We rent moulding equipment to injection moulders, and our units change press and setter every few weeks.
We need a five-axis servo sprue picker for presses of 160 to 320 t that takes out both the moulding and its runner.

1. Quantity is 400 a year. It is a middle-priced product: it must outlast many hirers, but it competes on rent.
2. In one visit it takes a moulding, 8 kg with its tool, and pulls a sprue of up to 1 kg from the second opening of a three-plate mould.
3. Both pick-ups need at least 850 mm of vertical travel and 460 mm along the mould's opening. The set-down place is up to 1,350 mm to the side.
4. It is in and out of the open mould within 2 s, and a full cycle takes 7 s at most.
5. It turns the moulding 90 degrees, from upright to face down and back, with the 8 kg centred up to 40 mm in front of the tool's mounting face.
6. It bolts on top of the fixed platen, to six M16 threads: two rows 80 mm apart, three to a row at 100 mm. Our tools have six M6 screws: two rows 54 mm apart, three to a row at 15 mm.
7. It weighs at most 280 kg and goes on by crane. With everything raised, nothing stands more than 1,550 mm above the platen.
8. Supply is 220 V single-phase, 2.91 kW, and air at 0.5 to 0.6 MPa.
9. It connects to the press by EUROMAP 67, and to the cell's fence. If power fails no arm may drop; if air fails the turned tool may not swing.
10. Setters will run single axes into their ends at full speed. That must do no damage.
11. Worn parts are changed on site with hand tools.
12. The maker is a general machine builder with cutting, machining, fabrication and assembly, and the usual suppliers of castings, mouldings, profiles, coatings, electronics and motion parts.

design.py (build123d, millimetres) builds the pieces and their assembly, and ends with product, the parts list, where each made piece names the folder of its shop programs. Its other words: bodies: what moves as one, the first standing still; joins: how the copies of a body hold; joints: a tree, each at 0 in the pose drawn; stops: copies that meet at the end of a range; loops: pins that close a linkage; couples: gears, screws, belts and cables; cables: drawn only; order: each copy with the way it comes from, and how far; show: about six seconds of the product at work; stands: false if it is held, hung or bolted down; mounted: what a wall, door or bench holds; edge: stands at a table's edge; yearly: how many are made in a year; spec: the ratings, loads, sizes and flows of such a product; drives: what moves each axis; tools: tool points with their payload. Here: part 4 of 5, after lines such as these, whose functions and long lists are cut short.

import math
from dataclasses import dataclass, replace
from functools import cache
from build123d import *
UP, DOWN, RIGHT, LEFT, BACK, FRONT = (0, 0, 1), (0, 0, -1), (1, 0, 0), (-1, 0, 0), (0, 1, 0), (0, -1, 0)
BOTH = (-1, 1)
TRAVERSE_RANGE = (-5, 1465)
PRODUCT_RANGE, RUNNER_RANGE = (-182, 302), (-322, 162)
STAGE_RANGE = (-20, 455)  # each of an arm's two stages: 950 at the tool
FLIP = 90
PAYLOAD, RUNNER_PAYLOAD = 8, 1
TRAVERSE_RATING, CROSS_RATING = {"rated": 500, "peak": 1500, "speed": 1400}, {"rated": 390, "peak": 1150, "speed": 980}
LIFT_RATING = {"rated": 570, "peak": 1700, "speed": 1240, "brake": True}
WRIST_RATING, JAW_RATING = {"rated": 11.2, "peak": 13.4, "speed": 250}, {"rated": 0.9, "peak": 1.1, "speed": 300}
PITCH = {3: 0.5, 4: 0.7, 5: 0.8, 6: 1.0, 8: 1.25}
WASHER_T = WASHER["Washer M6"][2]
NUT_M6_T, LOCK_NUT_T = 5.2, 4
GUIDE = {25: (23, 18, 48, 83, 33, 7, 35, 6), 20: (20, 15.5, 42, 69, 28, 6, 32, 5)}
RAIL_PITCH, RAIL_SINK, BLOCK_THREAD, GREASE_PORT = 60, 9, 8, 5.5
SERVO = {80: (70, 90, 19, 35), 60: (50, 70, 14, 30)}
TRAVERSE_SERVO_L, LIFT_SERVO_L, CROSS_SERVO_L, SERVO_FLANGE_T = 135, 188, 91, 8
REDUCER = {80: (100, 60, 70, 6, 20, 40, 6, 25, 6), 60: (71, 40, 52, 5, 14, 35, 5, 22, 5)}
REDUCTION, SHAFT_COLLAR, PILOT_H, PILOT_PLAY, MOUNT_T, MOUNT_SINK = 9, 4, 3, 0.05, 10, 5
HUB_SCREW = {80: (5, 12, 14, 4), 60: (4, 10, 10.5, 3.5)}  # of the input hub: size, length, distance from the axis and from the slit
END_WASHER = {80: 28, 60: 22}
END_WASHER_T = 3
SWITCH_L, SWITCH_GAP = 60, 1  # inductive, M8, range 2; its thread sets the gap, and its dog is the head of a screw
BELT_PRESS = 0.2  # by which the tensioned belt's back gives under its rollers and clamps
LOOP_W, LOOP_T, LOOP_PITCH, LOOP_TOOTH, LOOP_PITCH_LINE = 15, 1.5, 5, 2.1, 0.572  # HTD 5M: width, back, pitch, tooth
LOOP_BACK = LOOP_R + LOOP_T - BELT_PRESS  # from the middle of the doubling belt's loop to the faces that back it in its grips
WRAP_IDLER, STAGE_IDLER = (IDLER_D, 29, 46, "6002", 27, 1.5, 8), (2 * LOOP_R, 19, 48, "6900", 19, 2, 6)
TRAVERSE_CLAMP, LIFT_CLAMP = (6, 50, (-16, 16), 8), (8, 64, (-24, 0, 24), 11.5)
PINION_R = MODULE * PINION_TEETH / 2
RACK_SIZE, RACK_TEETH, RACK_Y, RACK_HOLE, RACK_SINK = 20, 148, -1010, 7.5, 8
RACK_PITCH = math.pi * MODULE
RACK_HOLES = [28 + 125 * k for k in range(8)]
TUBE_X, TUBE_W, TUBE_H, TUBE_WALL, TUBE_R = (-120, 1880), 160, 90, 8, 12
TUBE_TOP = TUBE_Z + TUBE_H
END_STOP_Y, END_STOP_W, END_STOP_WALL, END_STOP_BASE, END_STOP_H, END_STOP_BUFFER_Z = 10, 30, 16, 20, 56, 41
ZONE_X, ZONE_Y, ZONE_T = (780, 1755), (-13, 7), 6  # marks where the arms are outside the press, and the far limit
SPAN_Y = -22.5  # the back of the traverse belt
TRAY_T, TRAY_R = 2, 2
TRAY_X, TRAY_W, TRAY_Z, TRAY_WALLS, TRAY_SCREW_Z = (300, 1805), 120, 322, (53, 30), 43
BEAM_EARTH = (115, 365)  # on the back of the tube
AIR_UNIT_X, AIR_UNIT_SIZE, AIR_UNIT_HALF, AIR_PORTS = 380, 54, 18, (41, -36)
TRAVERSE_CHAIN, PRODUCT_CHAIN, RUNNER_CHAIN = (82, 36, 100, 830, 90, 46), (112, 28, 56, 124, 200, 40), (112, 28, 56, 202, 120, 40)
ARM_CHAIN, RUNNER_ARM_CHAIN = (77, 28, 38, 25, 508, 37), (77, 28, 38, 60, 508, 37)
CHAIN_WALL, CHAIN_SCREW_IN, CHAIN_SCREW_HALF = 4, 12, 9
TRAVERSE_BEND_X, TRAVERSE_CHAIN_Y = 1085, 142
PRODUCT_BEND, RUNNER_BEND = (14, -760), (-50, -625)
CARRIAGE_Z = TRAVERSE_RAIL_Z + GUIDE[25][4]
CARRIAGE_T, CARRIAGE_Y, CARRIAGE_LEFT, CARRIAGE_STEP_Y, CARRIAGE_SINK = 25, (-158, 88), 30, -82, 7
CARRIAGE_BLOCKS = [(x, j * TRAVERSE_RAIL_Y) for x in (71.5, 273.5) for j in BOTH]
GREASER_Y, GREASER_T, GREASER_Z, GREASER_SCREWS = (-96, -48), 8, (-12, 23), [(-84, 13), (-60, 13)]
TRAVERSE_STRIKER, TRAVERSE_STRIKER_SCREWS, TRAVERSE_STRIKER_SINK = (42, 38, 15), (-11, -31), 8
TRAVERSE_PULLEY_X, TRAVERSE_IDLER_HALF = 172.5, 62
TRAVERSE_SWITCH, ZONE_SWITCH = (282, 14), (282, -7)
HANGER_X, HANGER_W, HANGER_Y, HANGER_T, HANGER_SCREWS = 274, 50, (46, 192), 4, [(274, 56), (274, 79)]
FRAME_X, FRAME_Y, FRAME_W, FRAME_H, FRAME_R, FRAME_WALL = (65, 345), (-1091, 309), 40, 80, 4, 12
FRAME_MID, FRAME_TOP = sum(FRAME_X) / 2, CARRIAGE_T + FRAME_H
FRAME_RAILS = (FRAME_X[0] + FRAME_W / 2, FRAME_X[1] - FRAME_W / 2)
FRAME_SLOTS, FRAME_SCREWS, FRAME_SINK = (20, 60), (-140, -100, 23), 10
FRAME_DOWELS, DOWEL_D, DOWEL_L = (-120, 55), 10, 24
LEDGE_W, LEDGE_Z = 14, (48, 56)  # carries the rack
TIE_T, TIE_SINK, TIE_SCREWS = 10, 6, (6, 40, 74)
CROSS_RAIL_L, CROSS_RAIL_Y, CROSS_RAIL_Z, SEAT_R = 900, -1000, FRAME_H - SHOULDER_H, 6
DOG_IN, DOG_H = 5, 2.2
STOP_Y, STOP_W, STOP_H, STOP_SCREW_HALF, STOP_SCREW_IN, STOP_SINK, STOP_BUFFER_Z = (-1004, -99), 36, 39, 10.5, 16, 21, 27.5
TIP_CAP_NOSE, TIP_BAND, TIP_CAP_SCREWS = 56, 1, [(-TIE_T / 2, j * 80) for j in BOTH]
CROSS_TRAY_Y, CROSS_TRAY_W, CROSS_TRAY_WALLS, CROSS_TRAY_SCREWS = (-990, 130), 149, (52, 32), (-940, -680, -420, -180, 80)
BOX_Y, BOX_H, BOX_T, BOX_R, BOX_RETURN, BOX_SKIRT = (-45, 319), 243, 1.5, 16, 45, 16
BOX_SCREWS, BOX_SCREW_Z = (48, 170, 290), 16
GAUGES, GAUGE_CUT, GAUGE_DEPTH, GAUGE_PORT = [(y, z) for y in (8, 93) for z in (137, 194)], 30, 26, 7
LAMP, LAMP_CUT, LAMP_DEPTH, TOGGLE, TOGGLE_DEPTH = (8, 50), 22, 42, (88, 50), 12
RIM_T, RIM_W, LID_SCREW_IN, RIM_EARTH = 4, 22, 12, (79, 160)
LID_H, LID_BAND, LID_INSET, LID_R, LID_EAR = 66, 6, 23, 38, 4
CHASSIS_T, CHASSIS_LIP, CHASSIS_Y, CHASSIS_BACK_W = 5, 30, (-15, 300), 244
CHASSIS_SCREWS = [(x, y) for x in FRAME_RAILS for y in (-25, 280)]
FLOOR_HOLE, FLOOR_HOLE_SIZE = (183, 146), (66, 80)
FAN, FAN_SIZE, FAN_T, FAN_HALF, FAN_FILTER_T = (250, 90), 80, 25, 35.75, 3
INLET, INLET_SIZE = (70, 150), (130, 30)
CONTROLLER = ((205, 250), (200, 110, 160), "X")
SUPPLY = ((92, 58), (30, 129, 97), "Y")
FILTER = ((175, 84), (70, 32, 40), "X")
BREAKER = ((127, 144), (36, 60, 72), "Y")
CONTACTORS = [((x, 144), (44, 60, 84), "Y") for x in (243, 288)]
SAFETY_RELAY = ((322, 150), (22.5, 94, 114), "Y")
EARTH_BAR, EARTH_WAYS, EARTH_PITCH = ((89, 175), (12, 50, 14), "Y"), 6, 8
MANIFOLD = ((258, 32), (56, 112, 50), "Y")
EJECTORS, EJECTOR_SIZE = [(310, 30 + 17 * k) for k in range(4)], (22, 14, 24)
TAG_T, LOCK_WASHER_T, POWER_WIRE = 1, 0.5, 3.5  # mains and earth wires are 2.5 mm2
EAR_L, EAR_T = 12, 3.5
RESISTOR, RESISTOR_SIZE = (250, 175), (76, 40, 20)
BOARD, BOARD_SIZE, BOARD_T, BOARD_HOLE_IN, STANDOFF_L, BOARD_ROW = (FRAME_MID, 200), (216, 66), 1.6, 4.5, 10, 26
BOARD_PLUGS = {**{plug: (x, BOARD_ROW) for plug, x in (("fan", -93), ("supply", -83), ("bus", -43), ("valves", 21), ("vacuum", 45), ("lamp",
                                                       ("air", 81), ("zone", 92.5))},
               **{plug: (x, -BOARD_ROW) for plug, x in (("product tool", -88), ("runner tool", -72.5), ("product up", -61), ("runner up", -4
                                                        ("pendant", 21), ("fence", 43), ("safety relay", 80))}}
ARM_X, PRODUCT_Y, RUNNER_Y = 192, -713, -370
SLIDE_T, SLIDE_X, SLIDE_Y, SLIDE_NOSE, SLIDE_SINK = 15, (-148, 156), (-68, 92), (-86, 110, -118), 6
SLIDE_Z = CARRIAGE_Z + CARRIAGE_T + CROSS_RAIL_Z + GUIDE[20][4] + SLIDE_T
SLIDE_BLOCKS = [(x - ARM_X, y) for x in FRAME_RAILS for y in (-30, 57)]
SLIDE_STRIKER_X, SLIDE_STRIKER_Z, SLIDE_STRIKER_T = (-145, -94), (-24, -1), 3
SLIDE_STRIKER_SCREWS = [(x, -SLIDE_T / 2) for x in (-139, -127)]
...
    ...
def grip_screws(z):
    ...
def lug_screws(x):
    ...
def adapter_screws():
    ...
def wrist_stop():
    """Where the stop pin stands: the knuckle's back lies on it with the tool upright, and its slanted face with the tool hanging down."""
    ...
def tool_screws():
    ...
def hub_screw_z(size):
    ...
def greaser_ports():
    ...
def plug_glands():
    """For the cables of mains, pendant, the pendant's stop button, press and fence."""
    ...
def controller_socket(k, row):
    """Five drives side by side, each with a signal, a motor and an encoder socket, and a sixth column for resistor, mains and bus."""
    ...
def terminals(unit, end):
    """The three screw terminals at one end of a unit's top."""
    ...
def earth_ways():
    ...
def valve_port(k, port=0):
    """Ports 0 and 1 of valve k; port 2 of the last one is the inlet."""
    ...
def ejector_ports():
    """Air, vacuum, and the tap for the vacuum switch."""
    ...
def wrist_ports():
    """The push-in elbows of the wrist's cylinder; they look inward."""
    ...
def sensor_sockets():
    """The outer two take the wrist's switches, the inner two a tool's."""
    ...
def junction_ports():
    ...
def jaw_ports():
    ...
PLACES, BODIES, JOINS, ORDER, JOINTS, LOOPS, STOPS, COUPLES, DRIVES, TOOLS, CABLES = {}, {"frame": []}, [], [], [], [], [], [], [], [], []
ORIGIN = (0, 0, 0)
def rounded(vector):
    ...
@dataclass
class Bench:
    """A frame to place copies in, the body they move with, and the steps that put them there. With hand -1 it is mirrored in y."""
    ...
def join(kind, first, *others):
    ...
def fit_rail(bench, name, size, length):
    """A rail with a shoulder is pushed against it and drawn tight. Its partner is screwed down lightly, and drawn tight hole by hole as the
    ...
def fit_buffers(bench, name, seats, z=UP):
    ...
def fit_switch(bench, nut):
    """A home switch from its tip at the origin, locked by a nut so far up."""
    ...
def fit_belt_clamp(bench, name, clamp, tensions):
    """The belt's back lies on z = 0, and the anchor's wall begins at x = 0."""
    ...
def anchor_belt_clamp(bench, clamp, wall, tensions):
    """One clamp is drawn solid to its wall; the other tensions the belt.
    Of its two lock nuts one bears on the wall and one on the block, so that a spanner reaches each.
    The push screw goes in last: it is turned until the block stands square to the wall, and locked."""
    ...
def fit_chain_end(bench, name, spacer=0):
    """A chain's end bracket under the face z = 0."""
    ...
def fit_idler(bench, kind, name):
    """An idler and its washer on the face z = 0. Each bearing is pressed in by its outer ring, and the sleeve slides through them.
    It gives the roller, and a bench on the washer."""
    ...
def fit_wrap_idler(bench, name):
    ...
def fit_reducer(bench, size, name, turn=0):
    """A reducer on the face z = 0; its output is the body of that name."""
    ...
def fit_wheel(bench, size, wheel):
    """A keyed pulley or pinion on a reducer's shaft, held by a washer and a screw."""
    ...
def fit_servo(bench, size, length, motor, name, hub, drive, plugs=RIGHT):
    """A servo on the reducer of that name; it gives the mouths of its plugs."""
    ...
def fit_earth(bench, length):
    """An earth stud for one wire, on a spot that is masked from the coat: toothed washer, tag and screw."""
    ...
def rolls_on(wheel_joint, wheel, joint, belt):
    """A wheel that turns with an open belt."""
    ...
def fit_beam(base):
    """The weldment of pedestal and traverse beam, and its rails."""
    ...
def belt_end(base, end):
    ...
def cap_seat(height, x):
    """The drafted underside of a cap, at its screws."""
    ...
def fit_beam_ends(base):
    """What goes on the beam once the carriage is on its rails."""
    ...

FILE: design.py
def fit_carriage(base):
    """The carriage with the traverse drive and the crosswise frame. It gives its bench, and where the leads of servo and switches end."""
    carriage = base.joint("slide", "traverse", (TRAVERSE_PULLEY_X, 0, CARRIAGE_Z), RIGHT, TRAVERSE_RANGE)
    group = carriage.at((0, 0, CARRIAGE_Z)).aside()
    plate = group.put("Carriage plate")
    join("press", plate, *group.put_all(f"Dowel {DOWEL_D}x{DOWEL_L}", [(x, y, CARRIAGE_T + 10 - DOWEL_L) for x in FRAME_RAILS for y in FRAME_DOWELS], travel=20))
    group.put_all("Guide block 25", level(CARRIAGE_BLOCKS, -GUIDE[25][4]), come=DOWN)
    group.screws(6, 25, level(block_holes(25, CARRIAGE_BLOCKS), CARRIAGE_T - CARRIAGE_SINK))
    drive = group.at((*TRAVERSE_PULLEY, CARRIAGE_T))
    hub = fit_reducer(drive, 80, "traverse pulley")
    pulley = fit_wheel(drive.on("traverse pulley"), 80, "Traverse pulley")
    wheels = {"traverse pulley": pulley}
    for k, p in enumerate(TRAVERSE_IDLERS, 1):
        wheels[f"traverse idler {k}"] = fit_wrap_idler(group.at((*p, CARRIAGE_T - MOUNT_T), DOWN), f"traverse idler {k}")
    # The belt is laced here, while the wheels lie open on the bench; a new one is later drawn through, tied to the old one's end.
    belt = [base.place("Traverse belt", (sum(TRAVERSE_SPAN) / 2, SPAN_Y, TRAVERSE_BELT_Z), UP, BACK),
            carriage.place("Traverse belt wrap", (TRAVERSE_PULLEY_X, SPAN_Y, TRAVERSE_BELT_Z), UP, BACK)]
    group.steps.append({"put": belt, "in_place": "threaded"})
    fit_belt_clamp(belt_end(replace(base, steps=group.steps), 0), "Belt", TRAVERSE_CLAMP, False)
    plugs = fit_servo(drive, 80, TRAVERSE_SERVO_L, "Traverse servo", "traverse pulley", hub, {"joint": "traverse", **TRAVERSE_RATING})
    tip = TUBE_TOP + ZONE_T + SWITCH_GAP - CARRIAGE_Z
    switches = [fit_switch(group.at((*p, tip)), -tip - LOCK_NUT_T) for p in (TRAVERSE_SWITCH, ZONE_SWITCH)]
    group.put("Greaser", (FRAME_X[1], 0, 0), come=RIGHT)
    group.screws(4, 16, [(FRAME_X[1] + GREASER_T, *p) for p in GREASER_SCREWS], RIGHT)
    group.put("Chain hanger", (0, 0, CARRIAGE_T))
    group.screws(5, 12, level(HANGER_SCREWS, CARRIAGE_T + HANGER_T))
    fit_chain_end(group.at((HANGER_CHAIN_X, TRAVERSE_CHAIN_Y, CARRIAGE_T)), "Traverse chain end")
    for name, x in zip(("Far beam", "Near beam"), FRAME_X):
        group.put(name, (x, 0, CARRIAGE_T))
    group.screws(8, 25, [(x, y, FRAME_SINK) for x in FRAME_RAILS for y in FRAME_SCREWS], DOWN)
    for x, way in zip(CARRIAGE_ENDS, (LEFT, RIGHT)):
        striker = group.at((x, END_STOP_Y, 0), UP, way)
        striker.put("Traverse striker", come=DOWN, travel=30)
        striker.screws(8, 20, [(s, 0, TRAVERSE_STRIKER_SINK - TRAVERSE_STRIKER[2]) for s in TRAVERSE_STRIKER_SCREWS], DOWN)
    for x in FRAME_RAILS:
        fit_rail(group.at((x, CROSS_RAIL_Y, CARRIAGE_T + CROSS_RAIL_Z), UP, BACK), "Crosswise rail", 20, CROSS_RAIL_L)
    rack = group.put("Rack", (FRAME_X[0] + FRAME_W, RACK_Y, CARRIAGE_T + LEDGE_Z[1]))
    group.screws(5, 20, [(FRAME_X[0] + FRAME_W + RACK_HOLE, RACK_Y + y, CARRIAGE_T + LEDGE_Z[1] + RACK_SIZE - RACK_SINK) for y in RACK_HOLES])
    group.buttons(6, [(FRAME_X[1] - FRAME_W + DOG_IN, y, FRAME_TOP) for y in CROSS_DOGS])
    fit_slide_stop(group.at((FRAME_RAILS[0], STOP_Y[1], FRAME_TOP), UP, LEFT))
    fit_tie(group.at((FRAME_MID, FRAME_Y[1], CARRIAGE_T + FRAME_H / 2), BACK, LEFT))
    carriage.fit(group, "carriage", RIGHT, 2000)
    for name, wheel in wheels.items():
        rolls_on(name, wheel, "traverse", belt[0])
    return carriage, rack, plugs, [switch.point(ORIGIN) for switch in switches]


def fit_tie(bench):
    bench.put("Tie plate")
    bench.screws(6, 16, level(tie_holes(), TIE_T - TIE_SINK))


def fit_slide_stop(stop):
    stop.put("Slide stop")
    stop.screws(6, 25, [(i * STOP_SCREW_HALF, -STOP_SCREW_IN, STOP_H - STOP_SINK) for i in BOTH])
    fit_buffers(stop, "Slide buffer", [(0, 0, STOP_BUFFER_Z)], BACK)


def fit_frame_end(carriage):
    """What closes the crosswise frame once both arms are on its rails."""
    frame = carriage.at((0, 0, CARRIAGE_Z + CARRIAGE_T))
    fit_slide_stop(frame.at((FRAME_RAILS[0], STOP_Y[0], FRAME_H)))
    fit_tie(frame.at((FRAME_MID, FRAME_Y[0], FRAME_H / 2), FRONT))
    cap = frame.at((FRAME_MID, FRAME_Y[0] - TIE_T, FRAME_H / 2), UP, FRONT)
    cap.put("Tip cap", come=RIGHT)
    cap.buttons(10, [(x, y, cap_seat(FRAME_H, x)) for x, y in TIP_CAP_SCREWS], DOWN)
    frame.put("Cross tray", (FRAME_X[0], 0, 0), come=LEFT, travel=200)
    frame.screws(5, 12, [(FRAME_X[0] - TRAY_T, y, FRAME_H / 2) for y in CROSS_TRAY_SCREWS], LEFT)
    for name, bend in (("Product chain", PRODUCT_BEND), ("Runner chain", RUNNER_BEND)):
        carriage.thread(name, (*bend, CROSS_BEND_Z), UP, FRONT)
    frame.screws(4, 6, level(CROSS_CHAIN_SCREWS, 0), DOWN)


def fit_unit(bench, name, unit):
    at, size, axis = unit
    if unit == CONTROLLER:  # lowered in front of the board, then pushed back under it
        bench.steps.append({"put": [bench.place(name, (*at, 0))], "path": [[0, -30, 0], [0, 0, 260]]})
    else:
        bench.put(name, (*at, 0), travel=260)
    bench.screws(4, 8, level(ears(size, axis, at), EAR_T), deep=260)


def fit_box(box):
    """The control box, from the top of the frame."""
    left, right = FRAME_X
    chassis = box.place("Box chassis")
    box.steps.append({"put": [chassis], "path": [[0, 0, 60], [1.2, 0, 0], [0, 0, 140]]})  # lowered a little aside, past the servo's plugs
    box.screws(5, 12, level(CHASSIS_SCREWS, CHASSIS_T))
    join("snap", chassis, box.put("Floor grommet", (*FLOOR_HOLE, CHASSIS_T), travel=20))
    posts = [(BOARD[0] + x, BOX_BACK + CHASSIS_T, BOARD[1] + z) for x, z in BOARD_HOLES]
    join("press", chassis, *box.put_all("Standoff", posts, FRONT, come=BACK, travel=20))
    board = box.at(BOARD_AT, FRONT)
    board.put("Relay board", travel=30)
    board.screws(3, 6, level(BOARD_HOLES, BOARD_T), deep=60)
    names = ["Controller", "Power supply", "Mains filter", "Breaker", "Contactor", "Contactor", "Safety relay", "Earth bar", "Valve manifold", *["Ejector"] * len(EJECTORS)]
    for name, unit in zip(names, FLOOR_UNITS):
        fit_unit(box.at((0, 0, CHASSIS_T)), name, unit)
    hood = box.aside()
    shell = hood.put("Box shell")
    join("weld", shell, hood.put("Box rim", (FRAME_MID, BOX_MID, BOX_H)))
    join("snap", shell, *hood.put_all("Vacuum switch", [(right, *p) for p in GAUGES], RIGHT, travel=50))
    hood.put("Lamp", (right, *LAMP), RIGHT, travel=50)
    hood.put("Lamp nut", (right - BOX_T, *LAMP), LEFT, travel=50)
    hood.put("Brake release switch", (right, *TOGGLE), RIGHT, come=LEFT, travel=30)
    hood.put("Switch nut", (right, *TOGGLE), RIGHT, travel=20)
    hood.put("Fan", (left + BOX_T, *FAN), RIGHT, travel=40)
    hood.put("Fan filter", (left, *FAN), LEFT, travel=20)
    hood.buttons(10, [(left - FAN_FILTER_T, *p) for p in square(FAN_HALF, FAN)], LEFT)
    resistor = hood.at((left + BOX_T, *RESISTOR), RIGHT, BACK)
    resistor.put("Braking resistor", travel=30)
    resistor.buttons(10, level(ears(RESISTOR_SIZE, "X"), -BOX_T), DOWN)
    resistor.put_all("Nut M4", level(ears(RESISTOR_SIZE, "X"), EAR_T), travel=10)
    join("snap", shell, hood.put("Grommet", (left, *INLET), LEFT, BACK, travel=20))
    box.fit(hood, "box hood", UP, 260)
    for x, way in ((left, LEFT), (right, RIGHT)):
        box.buttons(6, [(x, y, BOX_SCREW_Z) for y in BOX_SCREWS], way)
    fit_earth(box.at((*RIM_EARTH, BOX_H)), 6)
    lid = box.at((FRAME_MID, BOX_MID, BOX_H))
    lid.put("Box lid")
    lid.screws(4, 8, level(LID_SCREWS, LID_EAR))


def fit_reed(bench):
    bench.put("Cylinder switch", travel=20)
    bench.screws(3, 10, [(0, REED_SCREW, REED[2])])


def fit_wrist(wrist):
    """The flip unit, from the lower end of the product stage. The clevis is set on the rod's thread so that the knuckle meets the stop pin at both ends of its swing."""
    (y, z), head, half = PIVOT, WRIST_HEAD_Z - WRIST_HEAD_SEAT, WRIST_HEAD_W / 2
    crank, clevis = (0, y + CRANK[0], z + CRANK[1]), (0, 0, CLEVIS_Z)
    knuckle = wrist.joint("hinge", "wrist", (0, y, z), RIGHT, (0, FLIP))
    piston = wrist.joint("slide", "wrist piston", clevis, UP, (0, WRIST_STROKE))
    link = knuckle.joint("hinge", "wrist link", crank, RIGHT)
    LOOPS.append({"between": [link.body, piston.body], "at": rounded(wrist.point(clevis)), "axis": list(RIGHT)})
    wrist.put("Wrist mount", come=DOWN)
    wrist.screws(6, 35, [(0, j * PRODUCT_PORT, -WRIST_SEAT) for j in BOTH], DOWN)
    cylinder = [wrist.place("Wrist cylinder"), piston.place("Wrist piston")]
    wrist.bring(cylinder, DOWN)
    wrist.put("Wrist head", (0, 0, WRIST_HEAD_Z), come=DOWN)
    wrist.screws(5, 120, level(square(WRIST_TIES), head), DOWN)
    bushed = link.aside()
    join("press", bushed.put("Wrist link", tuple((Vector(crank) + Vector(clevis)) / 2), RIGHT, tuple(Vector(clevis) - Vector(crank))),
         *bushed.put_all("Link bush", [step(eye, LEFT, LINK_T / 2) for eye in (crank, clevis)], RIGHT, travel=20))
    wrist.fit(bushed, "link", DOWN)
    join("press", cylinder[1], piston.put("Dowel 6x16", step(clevis, LEFT, 8), RIGHT, travel=40))
    group = knuckle.aside()
    bell = group.put("Knuckle", (0, y, z))
    for way in (LEFT, RIGHT):
        join("press", bell, group.put("Bush", step((0, y, z), way, KNUCKLE_W / 2 - BUSH_L), way, travel=20))
    plate = group.at((0, y - KNUCKLE_FACE, z + TOOL_Z), FRONT)
    tool = plate.put("Tool plate")
    plate.screws(5, 12, [(a, b - TOOL_Z, TOOL_PLATE[2] - END_SINK) for a, b in tool_screws()])
    wrist.fit(group, "knuckle", FRONT)
    join("press", bell, knuckle.put("Dowel 6x40", step(crank, LEFT, 20), RIGHT, travel=50))
    cheeks = [wrist.put("Wrist cheek", (x, 0, 0), come=way) for x, way in ((half, RIGHT), (-half - CHEEK_T, LEFT))]
    for i, way in zip(BOTH, (LEFT, RIGHT)):
        wrist.screws(4, 12, [(i * (half + CHEEK_T), *p) for p in CHEEK_SCREWS], way)
    join("press", wrist.put("Dowel 8x55", (-27.5, y, z), RIGHT, travel=70), *cheeks)
    stop = wrist.put(f"Dowel {WRIST_STOP_D}x55", (-27.5, *wrist_stop()), RIGHT, travel=70)
    join("press", stop, *cheeks)
    STOPS.extend({"joint": "wrist", "at": angle, "between": [bell, stop]} for angle in (0, FLIP))
    junction = wrist.at((WRIST_BODY[0] / 2, 0, JUNCTION_Z))
    junction.put("Junction", come=RIGHT)
    junction.screws(3, 16, [(JUNCTION_T, 0, i * JUNCTION_PITCH / 2) for i in BOTH], RIGHT)
    for x, z in WRIST_REEDS:
        fit_reed(wrist.at((x, WRIST_BODY[0] / 2, z), BACK, LEFT))
    sensors = wrist.at((SENSOR_BOX_AT[0], WRIST_BODY[0] / 2, SENSOR_BOX_AT[1]), BACK, LEFT)
    sensors.put("Sensor box")
    sensors.screws(3, 16, [(0, j * SENSOR_BOX_HALF, SENSOR_BOX[2]) for j in BOTH])
    DRIVES.append({"joint": "wrist", "by": cylinder, **WRIST_RATING})
    TOOLS.append({"on": tool, "at": rounded(plate.point((0, 0, TOOL_PLATE[2]))), "payload_kg": PAYLOAD})


def fit_jaw(stage):
    """The sprue jaw, from the lower end of the runner stage."""
    jaw, (x, z) = stage.aside(), JAW_PIVOT
    piston = jaw.joint("slide", "jaw piston", (0, 0, z), DOWN, (0, JAW_STROKE))
    cylinder = [jaw.place("Jaw cylinder"), piston.place("Jaw piston")]
    jaw.bring(cylinder)
    join("press", cylinder[1], piston.put("Dowel 4x12", (0, -FINGER_T / 2, z), BACK, travel=20))
    body = jaw.put("Jaw body", (0, 0, JAW_BODY_Z), come=DOWN)
    jaw.put("Jaw socket")
    jaw.screws(4, 90, [(i * JAW_TIES, 0, -END_SINK) for i in BOTH])
    for i, name, way in ((1, "jaw", RIGHT), (-1, "second finger", LEFT)):
        finger = jaw.joint("hinge", name, (i * x, 0, z), (0, -i, 0), (0, JAW_SWING))
        finger.put("Finger", (i * x, 0, z), UP, way, come=way, travel=50)
        LOOPS.append({"between": [name, piston.body], "type": "slot", "at": rounded(jaw.point((0, 0, z))), "axis": list(BACK), "along": list(RIGHT)})
    join("press", body, *jaw.put_all("Dowel 5x24", [(i * x, -12, z) for i in BOTH], BACK, travel=40))
    fit_reed(jaw.at((-JAW_BODY[0] / 2, *JAW_REED), LEFT, FRONT))
    stage.fit(jaw, "jaw", DOWN)
    for i, way in zip(BOTH, (LEFT, RIGHT)):
        stage.screws(5, 16, [(i * JAW_SOCKET[0] / 2, 0, h) for h in JAW_SOCKET_SCREWS], way)
    DRIVES.append({"joint": "jaw", "by": cylinder, **JAW_RATING})
    TOOLS.append({"on": body, "at": rounded(jaw.point((0, 0, z - FINGER_L))), "payload_kg": RUNNER_PAYLOAD})


def fit_middle_stage(middle, lower, arm):
    """The extrusion with its rails, the lower stage's blocks, and the doubling belt on its two pulleys. It gives these and the belt."""
    middle.put("Middle stage", x=BACK)
    fit_rail(middle.at((0, 0, OUTER_RAIL_Z), FRONT, UP), "Outer rail", 20, OUTER_RAIL_L)
    fit_rail(middle.at((0, STAGE_WEB, INNER_RAIL_Z), BACK, UP), "Inner rail", 20, INNER_RAIL_L)
    for z in LOWER_BLOCKS:
        lower.put("Guide block 20", (0, STAGE_WEB, z), BACK, UP, come=UP, travel=300)
    middle.screws(5, 8, [(LIFT_SWITCH[0], 0, LIFT_SWITCH[1] + STAGE_RANGE[0])], FRONT)
    sides = [middle.at((-STAGE_W / 2, LOOP_Y, z), LEFT) for z in LOOP_Z]
    pulleys, (bottom, top) = zip(*(fit_idler(side, STAGE_IDLER, f"{arm} stage pulley {k}") for k, side in enumerate(sides, 1)))
    loop = middle.thread("Doubling belt", (LOOP_X, LOOP_Y, sum(LOOP_Z) / 2), RIGHT, UP)
    bottom.screws(6, 35, [ORIGIN])
    sides[1].put("Pulley hanger", travel=30)
    top.screws(6, 55, [(0, 0, HANGER_CHEEK)])
    sides[1].put("Washer M6", (0, 0, -STAGE_SIDE), DOWN, travel=20)
    sides[1].put("Nut M6", (0, 0, -STAGE_SIDE - WASHER_T), DOWN, travel=20)
    return list(pulleys), loop

def fit_lower_stage(lower, arm):
    """It gives the lug on the doubling belt, and a bench at the stage's lower end."""
    if arm == "product":
        (w, d), (low, high), y = PRODUCT_STAGE, PRODUCT_STAGE_Z, LOWER_Y
        size, length, screws = 5, 45, block_holes(20, [(0, z) for z in LOWER_BLOCKS])
    else:
        (w, d), (low, high), y = RUNNER_STAGE, RUNNER_STAGE_Z, LOWER_Y + ADAPTER_T
        size, length, screws = 4, 30, adapter_screws()
        lower.put("Stage adapter", (0, LOWER_Y, sum(LOWER_BLOCKS) / 2), BACK, UP)
        lower.screws(5, 16, [(x, y - SLIDE_SINK, z) for x, z in block_holes(20, [(0, z) for z in LOWER_BLOCKS])], BACK)
    lower.put(f"{arm.title()} stage", (0, y + d / 2, low), come=BACK)
    lower.screws(size, length, [(x, y + d, z) for x, z in screws], BACK)
    lower.put("Striker", (w / 2, CHAIN_Y, STRIKER_Z), come=RIGHT)
    lower.screws(6, 25, [(w / 2 + STRIKER_SEAT, CHAIN_Y, STRIKER_Z + z) for z in STRIKER_SCREWS], RIGHT, STRIKER[0])
    if arm == "runner":
        lower.put("Stage cap", (0, CHAIN_Y, high))
        lower.buttons(6, [(x, CHAIN_Y + b, high + STAGE_CAP_T) for x, b in STAGE_CAP_SCREWS])
    lower.put("Chain bar", (w / 2, CHAIN_Y, high), come=BACK)
    lower.screws(4, 12, [(w / 2 + BAR_T, CHAIN_Y, high + z) for z in BAR_SCREWS], RIGHT)
    fit_chain_end(lower.at((w / 2, CHAIN_Y, high + BAR_CHAIN_Z), RIGHT, UP), "Arm chain end", BAR_SPACER_T if arm == "product" else 0)
    lower.put("Chain guard", (w / 2 + BAR_T, CHAIN_Y, high), travel=130)
    lower.buttons(6, [(w / 2 + BAR_T + GUARD_T, CHAIN_Y, high + z) for z in GUARD_SCREWS], RIGHT)
    grip = lower.at((0, LOOP_Y + LOOP_BACK, LUG_Z), FRONT)
    lug_copy = grip.put(f"{arm.title()} lug", come=DOWN)
    grip.screws(5, 40 if arm == "product" else 45, lug_screws(GRIP_X[0] + LUG_SINK), LEFT)
    grip.put("Grip plate", (0, 0, LOOP_T - BELT_PRESS), come=LEFT)
    grip.screws(4, 30, grip_screws(-LUG_T), DOWN)
    return lug_copy, lower.at((0, y + d / 2, low))


def fit_stage_ends(middle, arm):
    """The end plates with their buffers, the lift belt's clamps, and the jack screw of the doubling belt."""
    for z, way, side, name, buffers in zip(STAGE_Z, (DOWN, UP), BOTH, ("bottom", "top"), ([LIFT_BUFFER, LOWER_BUFFER], [LIFT_BUFFER])):
        plate = middle.aside()
        plate.put("End plate" if side == middle.hand else "Mirrored end plate", (0, 0, z), way)
        fit_buffers(plate, "Lift buffer", level(buffers, z), (0, 0, -side))
        middle.fit(plate, f"{arm} {name} plate", way)
        middle.screws(6, 25, level(STAGE_PORTS, z + side * (END_T - STAGE_PORT_SINK)), way)
        end = middle.at((LIFT_BELT_X, LIFT_SPAN_Y, z), FRONT, way)
        fit_belt_clamp(end, "Lift belt", LIFT_CLAMP, way == DOWN)
        anchor_belt_clamp(end, LIFT_CLAMP, END_T, way == DOWN)
    middle.put("Nut M6", (LOOP_X, LOOP_Y, LOOP_Z[1] + HANGER_HEAD[1]), come=LEFT, travel=30)
    middle.screws(6, 40, [(LOOP_X, LOOP_Y, STAGE_Z[1] + END_T)])


def fit_buffer_post(middle, arm):
    """Its stud is locked in it beforehand. It goes in from the side once the lower stage is complete, and is screwed up into the top end plate."""
    post = middle.at((*LOWER_BUFFER, STAGE_Z[1])).aside()
    post.put("Buffer post")
    post.put(f"Set screw M6x{BUFFER_POST_STUD}", (0, 0, BUFFER_POST_STUD / 2), travel=BUFFER_POST_STUD)
    fit_buffers(post, "Lift buffer", [(0, 0, -BUFFER_POST_L)], DOWN)
    middle.fit(post, f"{arm} buffer post", DOWN, BUFFER_POST_STUD / 2 + 2)


def fit_arm_cover(middle):
    ends = (STAGE_Z[0] - END_T / 2, STAGE_Z[1] + END_T / 2)
    middle.put("Arm cover", (0, 0, sum(STAGE_Z) / 2), BACK)
    middle.buttons(6, [(END_X + ARM_COVER_T, y, z) for y in ARM_COVER_SCREWS for z in ends], RIGHT)
    middle.buttons(6, [(x, END_Y + ARM_COVER_T, z) for x in ARM_COVER_LIP_SCREWS for z in ends], BACK)


def fit_arm(carriage, arm, y, limits, rack):
    """One arm, built on its slide and run onto the crosswise rails. It gives its benches, and where its leads end."""
    hand, own = (1, "") if arm == "product" else (-1, "Runner ")
    fitted = carriage.joint("slide", f"{arm} cross", (ARM_X, y, SLIDE_Z), BACK, limits).at((ARM_X, y, SLIDE_Z), hand=hand)
    JOINTS[-1]["after"] = {"runner cross": RUNNER_RANGE[1]} if hand > 0 else {"product cross": PRODUCT_RANGE[0]}  # both run on the same rails
    slide = fitted.aside()
    middle = slide.joint("slide", f"{arm} lift", (0, 0, UPRIGHT_BLOCKS[0]), DOWN, STAGE_RANGE)
    lower = middle.joint("slide", f"{arm} lower stage", (0, STAGE_WEB, LOWER_BLOCKS[0]), DOWN, STAGE_RANGE)
    back, front = UPRIGHT_Y
    join("press", slide.put(f"{arm.title()} slide"),
         *slide.put_all(f"Dowel {UPRIGHT_DOWEL_D}x{UPRIGHT_DOWEL_L}", level(upright_dowels(), -UPRIGHT_DOWEL_L / 2), travel=20))
    slide.put("Stop post", (*LIFT_BUFFER, -SLIDE_T), come=DOWN)
    slide.screws(6, 20, [(*LIFT_BUFFER, -SLIDE_SINK - 1)])
    slide.put_all("Guide block 20", level(SLIDE_BLOCKS, -SLIDE_T - GUIDE[20][4]), UP, BACK, come=DOWN)
    slide.screws(5, 16, level(block_holes(20, SLIDE_BLOCKS), -SLIDE_SINK))
    slide.put("Slide striker", (0, SLIDE_Y[0] - SLIDE_STRIKER_T / 2, 0), come=FRONT, travel=20)
    slide.buttons(10, [(x, SLIDE_Y[0] - SLIDE_STRIKER_T, z) for x, z in SLIDE_STRIKER_SCREWS], FRONT)
    slide.put(f"{own}upright".capitalize(), travel=150)
    slide.put("Rib", (RIB_X, back, 0), UP, FRONT, travel=150)
    slide.screws(6, 20, level(slide_feet(), SLIDE_SINK + 1 - SLIDE_T), DOWN)
    slide.screws(6, 20, [(RIB_X, front - SLIDE_SINK - 1, z) for z in RIB_SCREWS], BACK)
    slide.put_all("Guide block 20", [(0, 0, z) for z in UPRIGHT_BLOCKS], FRONT, UP, come=BACK, travel=120)
    slide.screws(5, 16, [(x, back + SLIDE_SINK, z) for x, z in upright_block_holes()], FRONT)
    slide.put("Lift stop", (sum(LIFT_STOP_X) / 2, 0, UPRIGHT_H), UP, (hand, 0, 0))
    slide.screws(6, 20, level(lift_stop_screws(), UPRIGHT_H + LIFT_STOP_T - SLIDE_SINK - 1))

    unit = slide.aside()
    unit.put(f"{own}drive plate".capitalize(), (DRIVE_FACE, 0, 0))
    drive = unit.at((DRIVE_FACE, *LIFT_AXIS), RIGHT, UP)
    hub = fit_reducer(drive, 80, f"{arm} lift pulley")
    pulley = fit_wheel(drive.on(f"{arm} lift pulley"), 80, "Lift pulley")
    idlers = [fit_wrap_idler(unit.at((DRIVE_FACE - MOUNT_T, *p), LEFT), f"{arm} lift idler {k}") for k, p in enumerate(LIFT_IDLERS, 1)]
    plugs = fit_servo(drive, 80, LIFT_SERVO_L, "Lift servo", f"{arm} lift pulley", hub, {"joint": f"{arm} lift", **LIFT_RATING})
    slide.fit(unit, f"{arm} lift drive", UP, 170)
    slide.screws(5, 20, [(DRIVE_FACE - MOUNT_T / 2, b, SLIDE_SINK - SLIDE_T) for b in DRIVE_PLATE_FEET], DOWN)

    stage = middle.aside()
    pulleys, loop = fit_middle_stage(stage, stage.on(lower.body), arm)
    slide.fit(stage, f"{arm} middle stage", UP, 320)
    grip = slide.at((0, LOOP_Y - LOOP_BACK, GRIP_Z), BACK)
    fixed_grip = grip.put("Fixed grip", come=LEFT)
    grip.put("Grip plate", (0, 0, LOOP_T - BELT_PRESS), come=LEFT)
    slide.screws(4, 55, [(GRIP_SCREW_X, back + END_SINK, GRIP_Z + z) for z in GRIP_SCREWS], FRONT)
    belt = [middle.place("Lift belt", (LIFT_BELT_X, LIFT_SPAN_Y, sum(LIFT_SPAN) / 2), RIGHT, FRONT),
            slide.place("Lift belt wrap", (LIFT_BELT_X, LIFT_SPAN_Y, LIFT_AXIS[1]), RIGHT, FRONT)]
    slide.steps.append({"put": belt, "in_place": "threaded"})
    fit_stage_ends(middle, arm)
    lug_copy, end = fit_lower_stage(lower, arm)
    (fit_wrist if arm == "product" else fit_jaw)(end)
    fit_buffer_post(middle, arm)
    fit_arm_cover(middle)

    tip = -5 - SWITCH_GAP
    lift_switch = fit_switch(slide.at((LIFT_SWITCH[0], tip, LIFT_SWITCH[1]), FRONT), tip - back)
    tip = CARRIAGE_Z + FRAME_TOP + DOG_H + SWITCH_GAP - SLIDE_Z
    slide_switch = fit_switch(slide.at((*SLIDE_SWITCH, tip)), -tip)
    if arm == "product":
        slide.put("Gap switch", (*GAP_SWITCH, 0))
        slide.screws(4, 25, [(GAP_SWITCH[0], GAP_SWITCH[1] + j * GAP_SWITCH_HALF, GAP_SWITCH_H - END_SINK) for j in BOTH])
    else:
        fit_buffers(slide, "Buffer", [(GAP_SWITCH[0], SLIDE_Y[1], -SLIDE_T / 2)], BACK)
    post = slide.at((POST_X, CHAIN_Y, 0)).aside()
    post.put("Post block")
    post.put("Chain post", come=LEFT)
    for j, way in zip(BOTH, (FRONT, BACK)):
        post.buttons(10, [(x, j * POST_W / 2, POST_BLOCK_H / 2) for x in POST_SIDE_SCREWS], way)
    slide.fit(post, f"{arm} chain post", LEFT)
    slide.screws(5, 35, [(x, CHAIN_Y + b, POST_BLOCK_H) for x, b in POST_FEET])
    slide.thread(f"{own}arm chain".capitalize(), (ARM_BEND_X, CHAIN_Y, ARM_BEND_Z), RIGHT, UP)
    slide.put(f"{own}outrigger".capitalize(), (OUTRIGGER_X, CHAIN_Y, OUTRIGGER_Z), come=LEFT)
    slide.screws(4, 12, [(OUTRIGGER_X - OUTRIGGER_T, CHAIN_Y + j * CHAIN_SCREW_HALF, POST_SCREW_Z) for j in BOTH], LEFT)
    fit_chain_end(slide.at(((PRODUCT_BEND if hand > 0 else RUNNER_BEND)[0] - ARM_X, CHAIN_Y, OUTRIGGER_Z), UP, BACK), "Crosswise chain end")

    gap = (round((y + hand * PINION_AT[1] - RACK_Y) / RACK_PITCH - 0.5) + 0.5) * RACK_PITCH + RACK_Y
    mesh = (y + hand * PINION_AT[1] - gap) / PINION_R  # a tooth stands in that gap of the rack
    face = (*PINION_AT, MOUNT_T - CRADLE_T - SLIDE_T)
    slide.put("Cradle", face, come=DOWN)
    slide.put_all("Washer M6", level(cradle_screws(), face[2] - MOUNT_T), DOWN, travel=10)
    slide.screws(6, 35, level(cradle_screws(), face[2] - MOUNT_T - WASHER_T), DOWN)
    cross = slide.at(face, UP, (-hand, 0, 0))
    hub = fit_reducer(cross, 60, f"{arm} pinion", mesh)
    plugs += fit_servo(cross, 60, CROSS_SERVO_L, "Crosswise servo", f"{arm} pinion", hub, {"joint": f"{arm} cross", **CROSS_RATING}, (hand, 0, 0))
    slide.put(f"{own}drive cover".capitalize(), travel=760)
    slide.buttons(10, level(COVER_EARS, COVER_WALL))
    slide.buttons(10, [(DRIVE_FACE - MOUNT_T / 2, BULGE_Y + (COVER_SCREW_Z - 4) * math.tan(math.radians(COVER_DRAFT)), COVER_SCREW_Z)], FRONT)
    carriage.fit(slide, f"{arm} arm", FRONT, 1000)
    pinion = fit_wheel(fitted.at(face, UP, (-hand, 0, 0)).turned(mesh).on(f"{arm} pinion"), 60, "Pinion")

    COUPLES.append({"follows": f"{arm} pinion", "drive": f"{arm} cross", "ratio": math.degrees(1 / PINION_R), "between": [pinion, rack]})
    COUPLES.append({"follows": f"{arm} lift pulley", "drive": f"{arm} lift idler 1", "between": [pulley, idlers[0]], "belt": belt[1], "crossed": True})
    for k, roller in enumerate(idlers, 1):
        rolls_on(f"{arm} lift idler {k}", roller, f"{arm} lift", belt[0])
    for follows, leads, between in ((f"{arm} stage pulley 1", middle.body, [pulleys[0], fixed_grip]), (lower.body, f"{arm} stage pulley 1", [lug_copy, pulleys[0]]),
                                    (f"{arm} stage pulley 2", f"{arm} stage pulley 1", pulleys[::-1])):
        COUPLES.append({"follows": follows, "drive": leads, "between": between, "belt": loop})
    return fitted, end, plugs, [switch.point(ORIGIN) for switch in (lift_switch, slide_switch)]


BASE = Bench("frame", ORDER, Plane.XY)
fit_beam(BASE)
CARRIAGE, RACK, TRAVERSE_PLUGS, TRAVERSE_LEADS = fit_carriage(BASE)
fit_beam_ends(BASE)
RUNNER_ARM = fit_arm(CARRIAGE, "runner", RUNNER_Y, RUNNER_RANGE, RACK)
PRODUCT_ARM = fit_arm(CARRIAGE, "product", PRODUCT_Y, PRODUCT_RANGE, RACK)
fit_frame_end(CARRIAGE)
BOX = CARRIAGE.at((0, 0, CARRIAGE_Z + FRAME_TOP))
fit_box(BOX)


# ================================================================ cables and air tubes

def cable(d, colour, *legs):
    """A cable through the corners (x, y, z) or (x, y, z, radius) of legs (bench, corners). Its bends are arcs of over three diameters."""
    route = [(bench.body, bench.point(tuple(c)[:3]), c[3] if len(tuple(c)) > 3 else 3.2 * d) for bench, corners in legs for c in corners]
    runs = [b[1] - a[1] for a, b in zip(route, route[1:])]
    ways = [run.normalized() for run in runs]
    reach = [0, *(r * math.tan(math.radians(a.get_angle(b)) / 2) for (_, _, r), a, b in zip(route[1:], ways, ways[1:])), 0]
    room = [min(1, run.length / max(a + b, 1)) for run, a, b in zip(runs, reach, reach[1:])]
    marks = [(route[0][0], route[0][1], ways[0])]
    for k, (body, p, _) in enumerate(route[1:-1], 1):
        leg = reach[k] * min(room[k - 1], room[k])
        marks += [(body, p - ways[k - 1] * leg, ways[k - 1]), (body, p + ways[k] * leg, ways[k])]
    marks.append((route[-1][0], route[-1][1], ways[-1]))
    marks = [mark for mark, following in zip(marks, marks[1:]) if (following[1] - mark[1]).length > 1] + marks[-1:]
    CABLES.append({"d": d, "finish": f"{colour} plastic", "through": [[body, rounded(p), rounded(way)] for body, p, way in marks]})


def on_unit(unit, p):
    """A point of a unit on the box's floor, in the box's frame."""
    return step((unit[0][0] + p[0], unit[0][1] + p[1], p[2]), UP, CHASSIS_T)


def terminal(unit, end, pole):
    return on_unit(unit, terminals(unit, end)[pole])


def earth_way(k):
    return on_unit(EARTH_BAR, earth_ways()[k])


def from_above(p, z):
    return [(p[0], p[1], z), p]


def arch(a, b, z):
    return from_above(a, z)[::-1] + from_above(b, z)


def into_socket(k, row, y, x=0):
    socket = step(on_unit(CONTROLLER, controller_socket(k, row)), RIGHT, x)
    return [(socket[0], y, socket[2]), socket]


def from_board(plug, y, x=0):
    u, v = BOARD_PLUGS[plug]
    pad = (BOARD_AT[0] + u + x, BOARD_AT[1] - BOARD_T, BOARD_AT[2] + v)
    return [pad, (pad[0], y, pad[2])]


def through_floor(x, y, d, z):
    """Up through the seal in the box's floor, which gets its hole, to the height z."""
    FLOOR_ENTRIES.append((x - FLOOR_HOLE[0], y - FLOOR_HOLE[1], d))
    return BOX, [(x, y, z)]


def traverse_run(d, y, x, z):
    """Along the tray and through the traverse chain in the lane y, to rise into the box at x."""
    r = TRAVERSE_CHAIN[0] - TRAVERSE_CHAIN[1] / 2
    low, high = TRAVERSE_BEND_Z - r, TRAVERSE_BEND_Z + r
    return (BASE, [(TRAVERSE_BEND_X + r, y, low, r), (TRAVERSE_BEND_X + r, y, high, r)]), (CARRIAGE, [(x, y, high)]), through_floor(x, y, d, z)


def wire_base():
    """From the plug box and the air unit to the control box."""
    low, gland = TRAY_Z + TRAY_T + TRAVERSE_CHAIN[1] / 2, BASE.at(PLUG_BOX, BACK, LEFT)

    def rise(k, y, aside=0):
        p = gland.point(step(plug_glands()[k], UP, aside))
        return BASE, [p, (p.X, p.Y, 180), (p.X, y, 280), (p.X, y, low)]

    # The mains cable's three cores are drawn without their sheath
    d = POWER_WIRE
    for colour, y, x, pole, aside in (("brown", 116, 158, 0, 4), ("blue", 121, 164, 2, 0)):
        cable(d, colour, rise(0, y, aside), *traverse_run(d, y, x, 106 - 5 * pole), (BOX, from_above(terminal(BREAKER, -1, pole), 106 - 5 * pole)))
    cable(d, "green", rise(0, 126, -4), *traverse_run(d, 126, 158, 36), (BOX, [(158, earth_way(4)[1], 36), *from_above(earth_way(4), 36)]))
    bond = gland.point(step(plug_glands()[0], RIGHT, 4.5))
    cable(d, "green", (BASE, [bond, (bond.X, bond.Y, 200), *from_above((BEAM_EARTH[0], TUBE_W / 2 + LOCK_WASHER_T + TAG_T + d / 2, BEAM_EARTH[1] - 11), 300)]))
    socket = into_socket(2, 0, 152, 5)
    cable(8, "black", rise(1, 152), *traverse_run(8, 152, socket[0][0], socket[0][2]), (BOX, socket[1:]))
    for k, d, colour, plug, y, x in ((2, 6, "yellow", "pendant", 161, 205), (3, 9, "grey", "press", 170, 173), (4, 5, "yellow", "fence", 179, 209)):
        pad = from_board(plug, 240)
        cable(d, colour, rise(k, y), *traverse_run(d, y, x, pad[0][2]), (BOX, pad[::-1]))
    outlet = (AIR_UNIT_X - AIR_PORTS[0], TRAVERSE_CHAIN_Y, TRAY_Z + AIR_PORTS[1])
    turn = [(TRAY_X[0] - 35, TRAVERSE_CHAIN_Y, z) for z in (outlet[2], low)]
    cable(8, "blue", (BASE, [outlet, *turn]), *traverse_run(8, TRAVERSE_CHAIN_Y, 207, 118), (BOX, from_above(on_unit(MANIFOLD, valve_port(7, 2)), 118)))
    switch, pad = (AIR_UNIT_X - AIR_UNIT_SIZE / 2, 132, TRAY_Z - 14), from_board("air", 240)
    cable(3, "black", (BASE, [switch, *((TRAY_X[0] - 20, 132, z) for z in (switch[2], low))]), *traverse_run(3, 132, 173, pad[0][2]), (BOX, pad[::-1]))


def pipe_greaser():
    """From the greaser to the ports of the two front guide blocks."""
    near, far = (step(p, UP, CARRIAGE_Z) for p in greaser_ports())
    left, right = (x + GUIDE[25][3] / 2 for x, y in CARRIAGE_BLOCKS if y < 0)
    cable(4, "clear", (CARRIAGE, [(FRAME_X[1], *near[1:]), (right, *near[1:])]))
    cable(4, "clear", (CARRIAGE, [(FRAME_X[1], *far[1:]), (left + 50, *far[1:]), (left + 20, *near[1:]), (left, *near[1:])]))


def wire_box():
    first, second = CONTACTORS
    for colour, pole in (("brown", 0), ("blue", 2)):
        for a, b, z in (((BREAKER, 1), (FILTER, -1), 92), ((FILTER, 1), (first, -1), 104), ((first, 1), (second, 1), 104), ((BREAKER, 1), (SUPPLY, 1), 116)):
            cable(POWER_WIRE, colour, (BOX, arch(terminal(*a, pole), terminal(*b, pole), z + 2 * pole)))
        start, socket = terminal(second, -1, pole), into_socket(5, 1, 160, 5 * pole - 5)
        cable(POWER_WIRE, colour, (BOX, [start, (*start[:2], socket[0][2]), *socket]))
        start = terminal(SUPPLY, -1, pole)
        cable(2, "black" if pole else "red", (BOX, [start, step(start, UP, 14), (112 + 2 * pole, 175, 128), (112 + 2 * pole, 175, 226),
                                                    *from_board("supply", 270, 2.5 * pole - 2.5)[::-1]]))
    for k, unit, end, z in ((0, SUPPLY, 1, 116), (1, FILTER, -1, 124)):
        cable(POWER_WIRE, "green", (BOX, arch(earth_way(k), terminal(unit, end, 1), z)))
    rim_tag, way = (RIM_EARTH[0] + 9, RIM_EARTH[1], BOX_H + LOCK_WASHER_T + TAG_T), earth_way(2)
    cable(POWER_WIRE, "green", (BOX, [way, step(way, UP, 130), (114, RIM_EARTH[1], 200), *arch((114, RIM_EARTH[1], 0), rim_tag, BOX_H + 18)[1:]]))
    start, socket = terminal(FILTER, 1, 1), into_socket(5, 1, 150)
    cable(POWER_WIRE, "green", (BOX, [*from_above(start, 126)[::-1], (socket[0][0], 110, 126), *socket]))
    cable(5, "grey", (BOX, [*from_board("bus", 250), (285, 160, 226), *into_socket(5, 2, 160)]))
    cable(6, "grey", (BOX, [*from_board("valves", 200), *from_above(on_unit(MANIFOLD, (21, valve_port(2)[1], MANIFOLD[1][2])), 214)]))
    cable(3, "black", (BOX, [*from_board("fan", 275), (100, 185, 218), (80, 185, 190), (80, 185, FAN[1] + 22), (80, FAN[0] - FAN_SIZE / 2, FAN[1] + 22)]))
    pad = from_board("safety relay", 250)
    cable(6, "yellow", (BOX, [*pad, *from_above(terminal(SAFETY_RELAY, 1, 1), pad[0][2])]))
    for contactor, pole in zip(CONTACTORS, (0, 2)):
        cable(4, "yellow", (BOX, arch(terminal(SAFETY_RELAY, -1, pole), terminal(contactor, -1, 1), 134 + 2 * pole)))
    for plug, x, (y, z), depth in (("lamp", 291, LAMP, LAMP_DEPTH), ("switch", 300, TOGGLE, BOX_T + TOGGLE_DEPTH)):
        cable(3, "black", (BOX, [*from_board(plug, 190), (x, y, 214), (x, y, z), (FRAME_X[1] - depth, y, z)]))
    resistor = (FRAME_X[0] + BOX_T + RESISTOR_SIZE[2], RESISTOR[0] - 28, RESISTOR[1] + 10.5)
    cable(4, "white", (BOX, [resistor, step(resistor, RIGHT, 40), (277, 165, resistor[2]), *into_socket(5, 0, 165, -8)]))
    for k, ((y, z), at) in enumerate(zip(GAUGES, EJECTORS)):
        back, (air, _, tap_off) = FRAME_X[1] - GAUGE_DEPTH, (on_unit((at,), p) for p in ejector_ports())
        cable(2.5, "black", (BOX, [*from_board("vacuum", 185, 3 * k - 4.5), (299, y + 10, z + 10), (back, y + 10, z + 10)]))
        cable(4, "clear", (BOX, arch(on_unit(MANIFOLD, valve_port(4 + k, 1)), air, 78 + 5 * k)))
        cable(4, "clear", (BOX, [tap_off, step(tap_off, UP, 32), (292, y, 108), (292, y, z), (back - GAUGE_PORT, y, z)]))
    floor = BOX.point(ORIGIN).Z
    for lead, y, end in zip(TRAVERSE_LEADS, (130, 114), (into_socket(4, 0, 165), from_board("zone", 240)[::-1])):
        cable(3, "black", (CARRIAGE, [*from_above(tuple(lead), floor - 30)[::-1], (210, y, floor - 30)]), through_floor(210, y, 3, end[0][2]), (BOX, end))
    for d, row, plug, drop, y in ((7, 1, TRAVERSE_PLUGS[0], 23, 106), (6, 2, TRAVERSE_PLUGS[1], 22, 84)):
        low, socket = plug.Z - floor - drop, into_socket(4, row, 152)
        cable(d, "black", (CARRIAGE, [plug]), (BOX, [(plug.X, plug.Y, low), (232, y, low), (232, y, socket[0][2]), *socket]))


def cross_run(slide, d, inlet, lane, layer, past, end):
    """From the box's inlet (y, z), whose seal gets its hole, through an arm's crosswise chain, then down in a loop to end (y, z) of that arm."""
    SIDE_ENTRIES.append((inlet[0] - INLET[0], INLET[1] - inlet[1], d))
    chain, (x, y) = (PRODUCT_CHAIN, PRODUCT_BEND) if slide.hand > 0 else (RUNNER_CHAIN, RUNNER_BEND)
    r, x, out = chain[0] - chain[1] / 2 + layer, x + lane, y + chain[3] + past
    low, high, turn = CROSS_BEND_Z - r, CROSS_BEND_Z + r, slide.point((0, *end))
    return ((BOX, [(x, *inlet)]), (CARRIAGE, [(x, inlet[0], low), (x, y - r, low, r), (x, y - r, high, r)]),
            (CARRIAGE.on(slide.body), [(x, out, high), (x, out, turn.Z), (x, turn.Y, turn.Z)]))

def wire_arm(slide, tip, plugs, switches):
    (arm, first), world = (("product", 0) if slide.hand > 0 else ("runner", 2)), CARRIAGE.on(slide.body)
    for k, (d, row) in enumerate(((7, 1), (6, 2))):
        h, plug = 20 + 16 * k, plugs[2 + k]  # the crosswise servo
        y, socket = 122 - 13 * first, into_socket(first, row, 122 - 13 * first)
        cable(d, "black", (BOX, socket[::-1]), *cross_run(slide, d, (y, socket[0][2]), 9 - 9 * k, -5, 26, (-33, h)),
              (slide, [(-100, -33, h)]), (world, from_above(tuple(plug), SLIDE_Z + h)))
        a, b, plug = -105 - 11 * k, -36 + 8 * k, plugs[k]  # the lift servo, with its brake
        y, socket = y - 13, into_socket(first + 1, row, y - 13)
        cable(d, "black", (BOX, socket[::-1]), *cross_run(slide, d, (y, socket[0][2]), -9 - 9 * k, -5, 26, (-19, h)),
              (slide, [(a, -19, h), (a, b, 160), (113, b, 160), (113, b, 97), (170, b, 97)]), (world, [step(plug, LEFT, 30 + 63 * k), plug]))
    lift, home = (tuple(slide.plane.to_local_coords(p)) for p in switches)
    lift, home = ((x, slide.hand * y, z) for x, y, z in (lift, home))
    over = BULGE_H - COVER_WALL - 3.5
    leads = [(1, 0, [(-92, -26, 50), (-92, -90, 50), (-92, -90, over), (lift[0], -90, over), (lift[0], -90, lift[2]), lift]),
             (0, -5, [(-121, -26, 54), (-121, -33, 168), (home[0], -33, 168), *from_above(home, 168)]),
             (0, 5, [(-125, -26, 58), (-125, -29, 168), (GAP_LEAD[0], -29, 168), (GAP_LEAD[0], 0, 130), (GAP_LEAD[0], 0, GAP_LEAD[2]), GAP_LEAD])]
    for k, (drive, x, corners) in enumerate(leads[:3 if slide.hand > 0 else 2]):
        y = 122 - 13 * (first + drive) + x
        start = from_board(f"{arm} up", y) if drive else into_socket(first, 0, y, x)[::-1]
        cable(3, "black", (BOX, [*start, (104, y, start[0][2]), (84, y, INLET[1])]), *cross_run(slide, 3, (y, INLET[1]), -14 - 4 * k, 5, 36, corners[0][1:]), (slide, corners))

    if slide.hand > 0:
        flip, tool = wrist_ports(), [(WRIST_BODY[0] / 2 + x, y, JUNCTION_Z + z) for x, y, z in junction_ports()]
        sources = [on_unit(MANIFOLD, valve_port(0, 0)), *(on_unit((at,), ejector_ports()[1]) for at in EJECTORS[:2]), on_unit(MANIFOLD, valve_port(2, 0)),
                   on_unit(MANIFOLD, valve_port(0, 1))]
        tubes = zip(("red", "blue", "orange", "red", "blue"), sources, ((-6, -3), (0, -3), (6, -3), (0, 3), (6, 3)), (flip[0], *tool[::-1], flip[1]))
    else:
        tubes = zip(("red", "grey"), (on_unit(MANIFOLD, valve_port(1, port)) for port in (0, 1)), ((0, 0), (6, 0)), jaw_ports()[::-1])
    centre = slide.hand * (tip.point(ORIGIN).Y - slide.point(ORIGIN).Y)

    def down_the_arm(d, inlet, lane, layer, u, v, fan):
        """Through both chains and the hollow lower stage, at (u, v) of its section, and out of its slot."""
        r, b = ARM_CHAIN[0] - ARM_CHAIN[1] / 2 + u, centre + v
        return (*cross_run(slide, d, inlet, lane, layer, 52, (b, 50 + u)),
                (slide, [(ARM_BEND_X - r, b, 50 + u), (ARM_BEND_X - r, b, ARM_BEND_Z + r, r), (ARM_BEND_X + r, b, ARM_BEND_Z + r, r)]),
                (tip, [(u, v, TUBE_SLOT_Z + 18), (u, slide.hand * 32, TUBE_SLOT_Z - 14), *fan]))

    for k, (colour, source, (u, v), (x, y, z)) in enumerate(tubes):
        inlet, over = (14 + 8 * (k + 2.5 * first), INLET[1]), 186 + 5 * k + 12 * first
        out = slide.hand * (30 if slide.hand < 0 else 40 + 5 * k)
        fan = [(x if slide.hand > 0 else u, out + slide.hand * 6, z + 48, 60), (x, out, z, 30), (x, y, z)]
        cable(5, colour, (BOX, [*from_above(source, over)[::-1], (108, inlet[0], over), (108, *inlet)]), *down_the_arm(5, inlet, 6 * k - 9, 5, u, v, fan))

    if slide.hand > 0:
        face, (x, z) = WRIST_BODY[0] / 2, SENSOR_BOX_AT
        d, y, v, fan = 4, 69, 3, from_above((x, face + SENSOR_BOX[2] / 2, z + SENSOR_BOX[1] / 2), 10)
        for (a, b), (_, along, height) in zip(WRIST_REEDS, sensor_sockets()[::-3]):
            cable(2.5, "black", (tip, [(a, face + REED[2], b - 8), (a, face + 28, b - 8), (x, face + 28, z + along), (x, face + height, z + along)]))
    else:
        end = (-JAW_BODY[0] / 2 - REED[2] / 2, JAW_REED[0], JAW_REED[1] + REED[1] / 2)
        d, y, v, fan = 3, 75, 0, [(-36, -30, 20), (-36, -6, -12), *from_above(end, -30)]
    pad = from_board(f"{arm} tool", y)
    cable(d, "black", (BOX, [*pad, (96, y, pad[0][2]), (78, y, INLET[1])]), *down_the_arm(d, (y, INLET[1]), 18, -5, -6, v, fan))


FLOOR_ENTRIES, SIDE_ENTRIES = [], []
GAP_LEAD = (GAP_NOTCH, GAP_SWITCH[1] - GAP_SWITCH_L / 2, 8)
wire_base()
pipe_greaser()
wire_box()
wire_arm(*PRODUCT_ARM)
wire_arm(*RUNNER_ARM)


# ================================================================ the robot

AL, EXTRUDED, LIGHT_SHEET, ABS = "aluminium 6061-T6", "aluminium 6063-T6", "aluminium 5052-H32", "ABS"
SOFT_SHEET, FIREPROOF_ABS = "aluminium 3003-H14", "ABS V0"
STEEL, SHEET, C45 = "mild steel S235", "steel DC01", "steel C45"
WHITE, IVORY, GREY, ZINC, BLACK = "white paint", "white plastic", "#3c3d48 paint", "zinc steel", "blackened steel"
SILVER, DARK = "aluminium", "#34333a anodised aluminium"


def made(material, finish, *names):
    return {name: {"folder": name.lower().replace(" ", "_"), "material": material, "finish": finish} for name in names}


def bought(what, material, finish, grams=None, threads=()):
    return {"bought": what, "material": material, "finish": finish, **({"grams": grams} if grams else {}), **({"threads": list(threads)} if threads else {})}


def threads(points, way, size, depth, male=False, pitch=None):
    return [{"male": male, "d": size, "pitch": pitch or PITCH[size], "from": rounded(p), "to": rounded(step(p, way, depth))} for p in points]


def guide(size, rails, rating=""):
    name, top, screw = f"linear ball guide, size {size}, low profile{rating}", GUIDE[size][4], GUIDE[size][7]
    return {**{rail: bought(name, "steel", "steel") for rail in rails},
            f"Guide block {size}": bought(name, "steel", "steel", {25: 400, 20: 240}[size], threads(level(block_holes(size, [(0, 0)]), top), DOWN, screw, BLOCK_THREAD + 1))}


def servo(name, what, grams, rotor_grams):
    return {name: bought(what, "aluminium", "black paint", grams), f"{name} rotor": bought(what, "steel", "steel", rotor_grams)}


def reducer(size, grams, radial):
    length, _, circle, screw, _, reach, key, key_length, end = REDUCER[size]
    what = f"planetary reducer {size} mm, 1:9, sealed, for {radial} N radial at mid-shaft"
    holes = threads(level(bolt_circle(circle), 0), UP, screw, 13) + threads(level(bolt_circle(SERVO[size][1]), length), DOWN, 5, 14)
    return {f"Reducer case {size}": bought(what, "aluminium", "black paint", grams, holes),
            f"Reducer output {size}": bought(what, "steel", "steel", None, threads([(0, 0, -reach)], UP, end, 14)),
            f"Reducer input {size}": bought(what, "steel", "steel", None, threads([(HUB_SCREW[size][2], -0.75, hub_screw_z(size))], FRONT, HUB_SCREW[size][0], size / 8)),
            f"Key {size}": bought(f"parallel key DIN 6885 A {key}x{key}x{key_length}", "steel", "steel"),
            f"End washer {size}": bought(f"shaft end washer {END_WASHER[size]} x {END_WASHER_T} for M{end}", "steel", BLACK)}


def chain(kind):
    return bought(f"cable chain {kind[1]} x {kind[2]}, bend radius {kind[0] - kind[1] / 2:g}, with steel end brackets and strain relief", "PA6-GF30", "black plastic", None,
                  threads(chain_screws(kind), UP, 4, CHAIN_WALL))


WRIST_CYLINDER = f"compact air cylinder ISO 21287, bore 32, stroke {WRIST_STROKE}, with magnet, end cushions, throttles and pilot check valves"
JAW_CYLINDER = f"flat air cylinder 40 x 26, bore 20, stroke {JAW_STROKE}, with magnet"
STANDARD = {"Screw": "ISO4762", "Button screw": "ISO7380", "Set screw": "ISO4026", "Dowel": "ISO2338", "Washer": "ISO7089", "Outer ring": "BEARING", "Inner ring": "BEARING"}
PIECES = {
    **made(STEEL, WHITE, "Foot", "Pedestal side", "Front web", "Rear web", "Deck", "Traverse tube", "Rail pad", "Datum pad", "Box rim"),
    **made(ABS, IVORY, "Beam cap", "Tip cap", "Drive cover", "Runner drive cover"),
    **made(AL, SILVER, "Belt anchor", "Tray bracket", "Traverse pulley", "Lift pulley", "Wrap idler", "Stage pulley", "Carriage plate", "Tie plate", "Slide stop",
           "Product slide", "Runner slide", "Upright", "Runner upright", "Rib", "Drive plate", "Runner drive plate", "Cradle", "End plate", "Mirrored end plate",
           "Stage adapter", "Lift stop", "Stop post", "Buffer post", "Striker", "Pulley hanger", "Traverse striker"),
    **made(AL, DARK, "Belt block", "Belt plate", "Post block", "Fixed grip", "Product lug", "Runner lug", "Grip plate", "Chain bar", "Wrist mount", "Wrist head",
           "Wrist cheek", "Knuckle", "Jaw socket", "Jaw body", "Lift belt block", "Lift belt plate", "Chain spacer"),
    **made(STEEL, ZINC, "Zone strip", "Chain hanger"),
    **made(C45, ZINC, "Traverse stop", "Slide striker"),
    **made(SHEET, WHITE, "Traverse tray", "Cross tray", "Box shell"),
    **made(C45, BLACK, "Wrap sleeve", "Stage sleeve", "Wrap spacer", "Stage spacer", "Pinion", "Rack", "Wrist link", "Finger"),
    **made(EXTRUDED, SILVER, "Far beam", "Near beam", "Middle stage", "Product stage", "Runner stage"),
    **made(SOFT_SHEET, SILVER, "Box chassis"),
    **made(FIREPROOF_ABS, IVORY, "Box lid"),
    **made("FR4", "green plastic", "Relay board"),
    **made(STEEL, GREY, "Chain post", "Outrigger", "Runner outrigger"),
    **made(LIGHT_SHEET, WHITE, "Arm cover"),
    **made(LIGHT_SHEET, SILVER, "Stage cap"),
    **made(SHEET, GREY, "Chain guard"),
    **made(AL, "#55565a anodised aluminium", "Tool plate"),
    **{name: {"bought": f"{STANDARD[kind]} {size}"} for name in PLACES for kind, _, size in [name.rpartition(" ")] if kind in STANDARD},
    "Lock nut": {"bought": "ISO4035 M8"},
    "Nut M6": {"bought": "ISO4032 M6"},
    "Nut M4": {"bought": "ISO4032 M4"},
    "Idler washer": bought("shaft end washer 20 x 2 for M8", "steel", BLACK),
    "Pulley washer": bought("shaft end washer 13 x 2.5 for M6", "steel", BLACK),
    "Standoff": {"bought": f"STANDOFF M3x{STANDOFF_L}"},
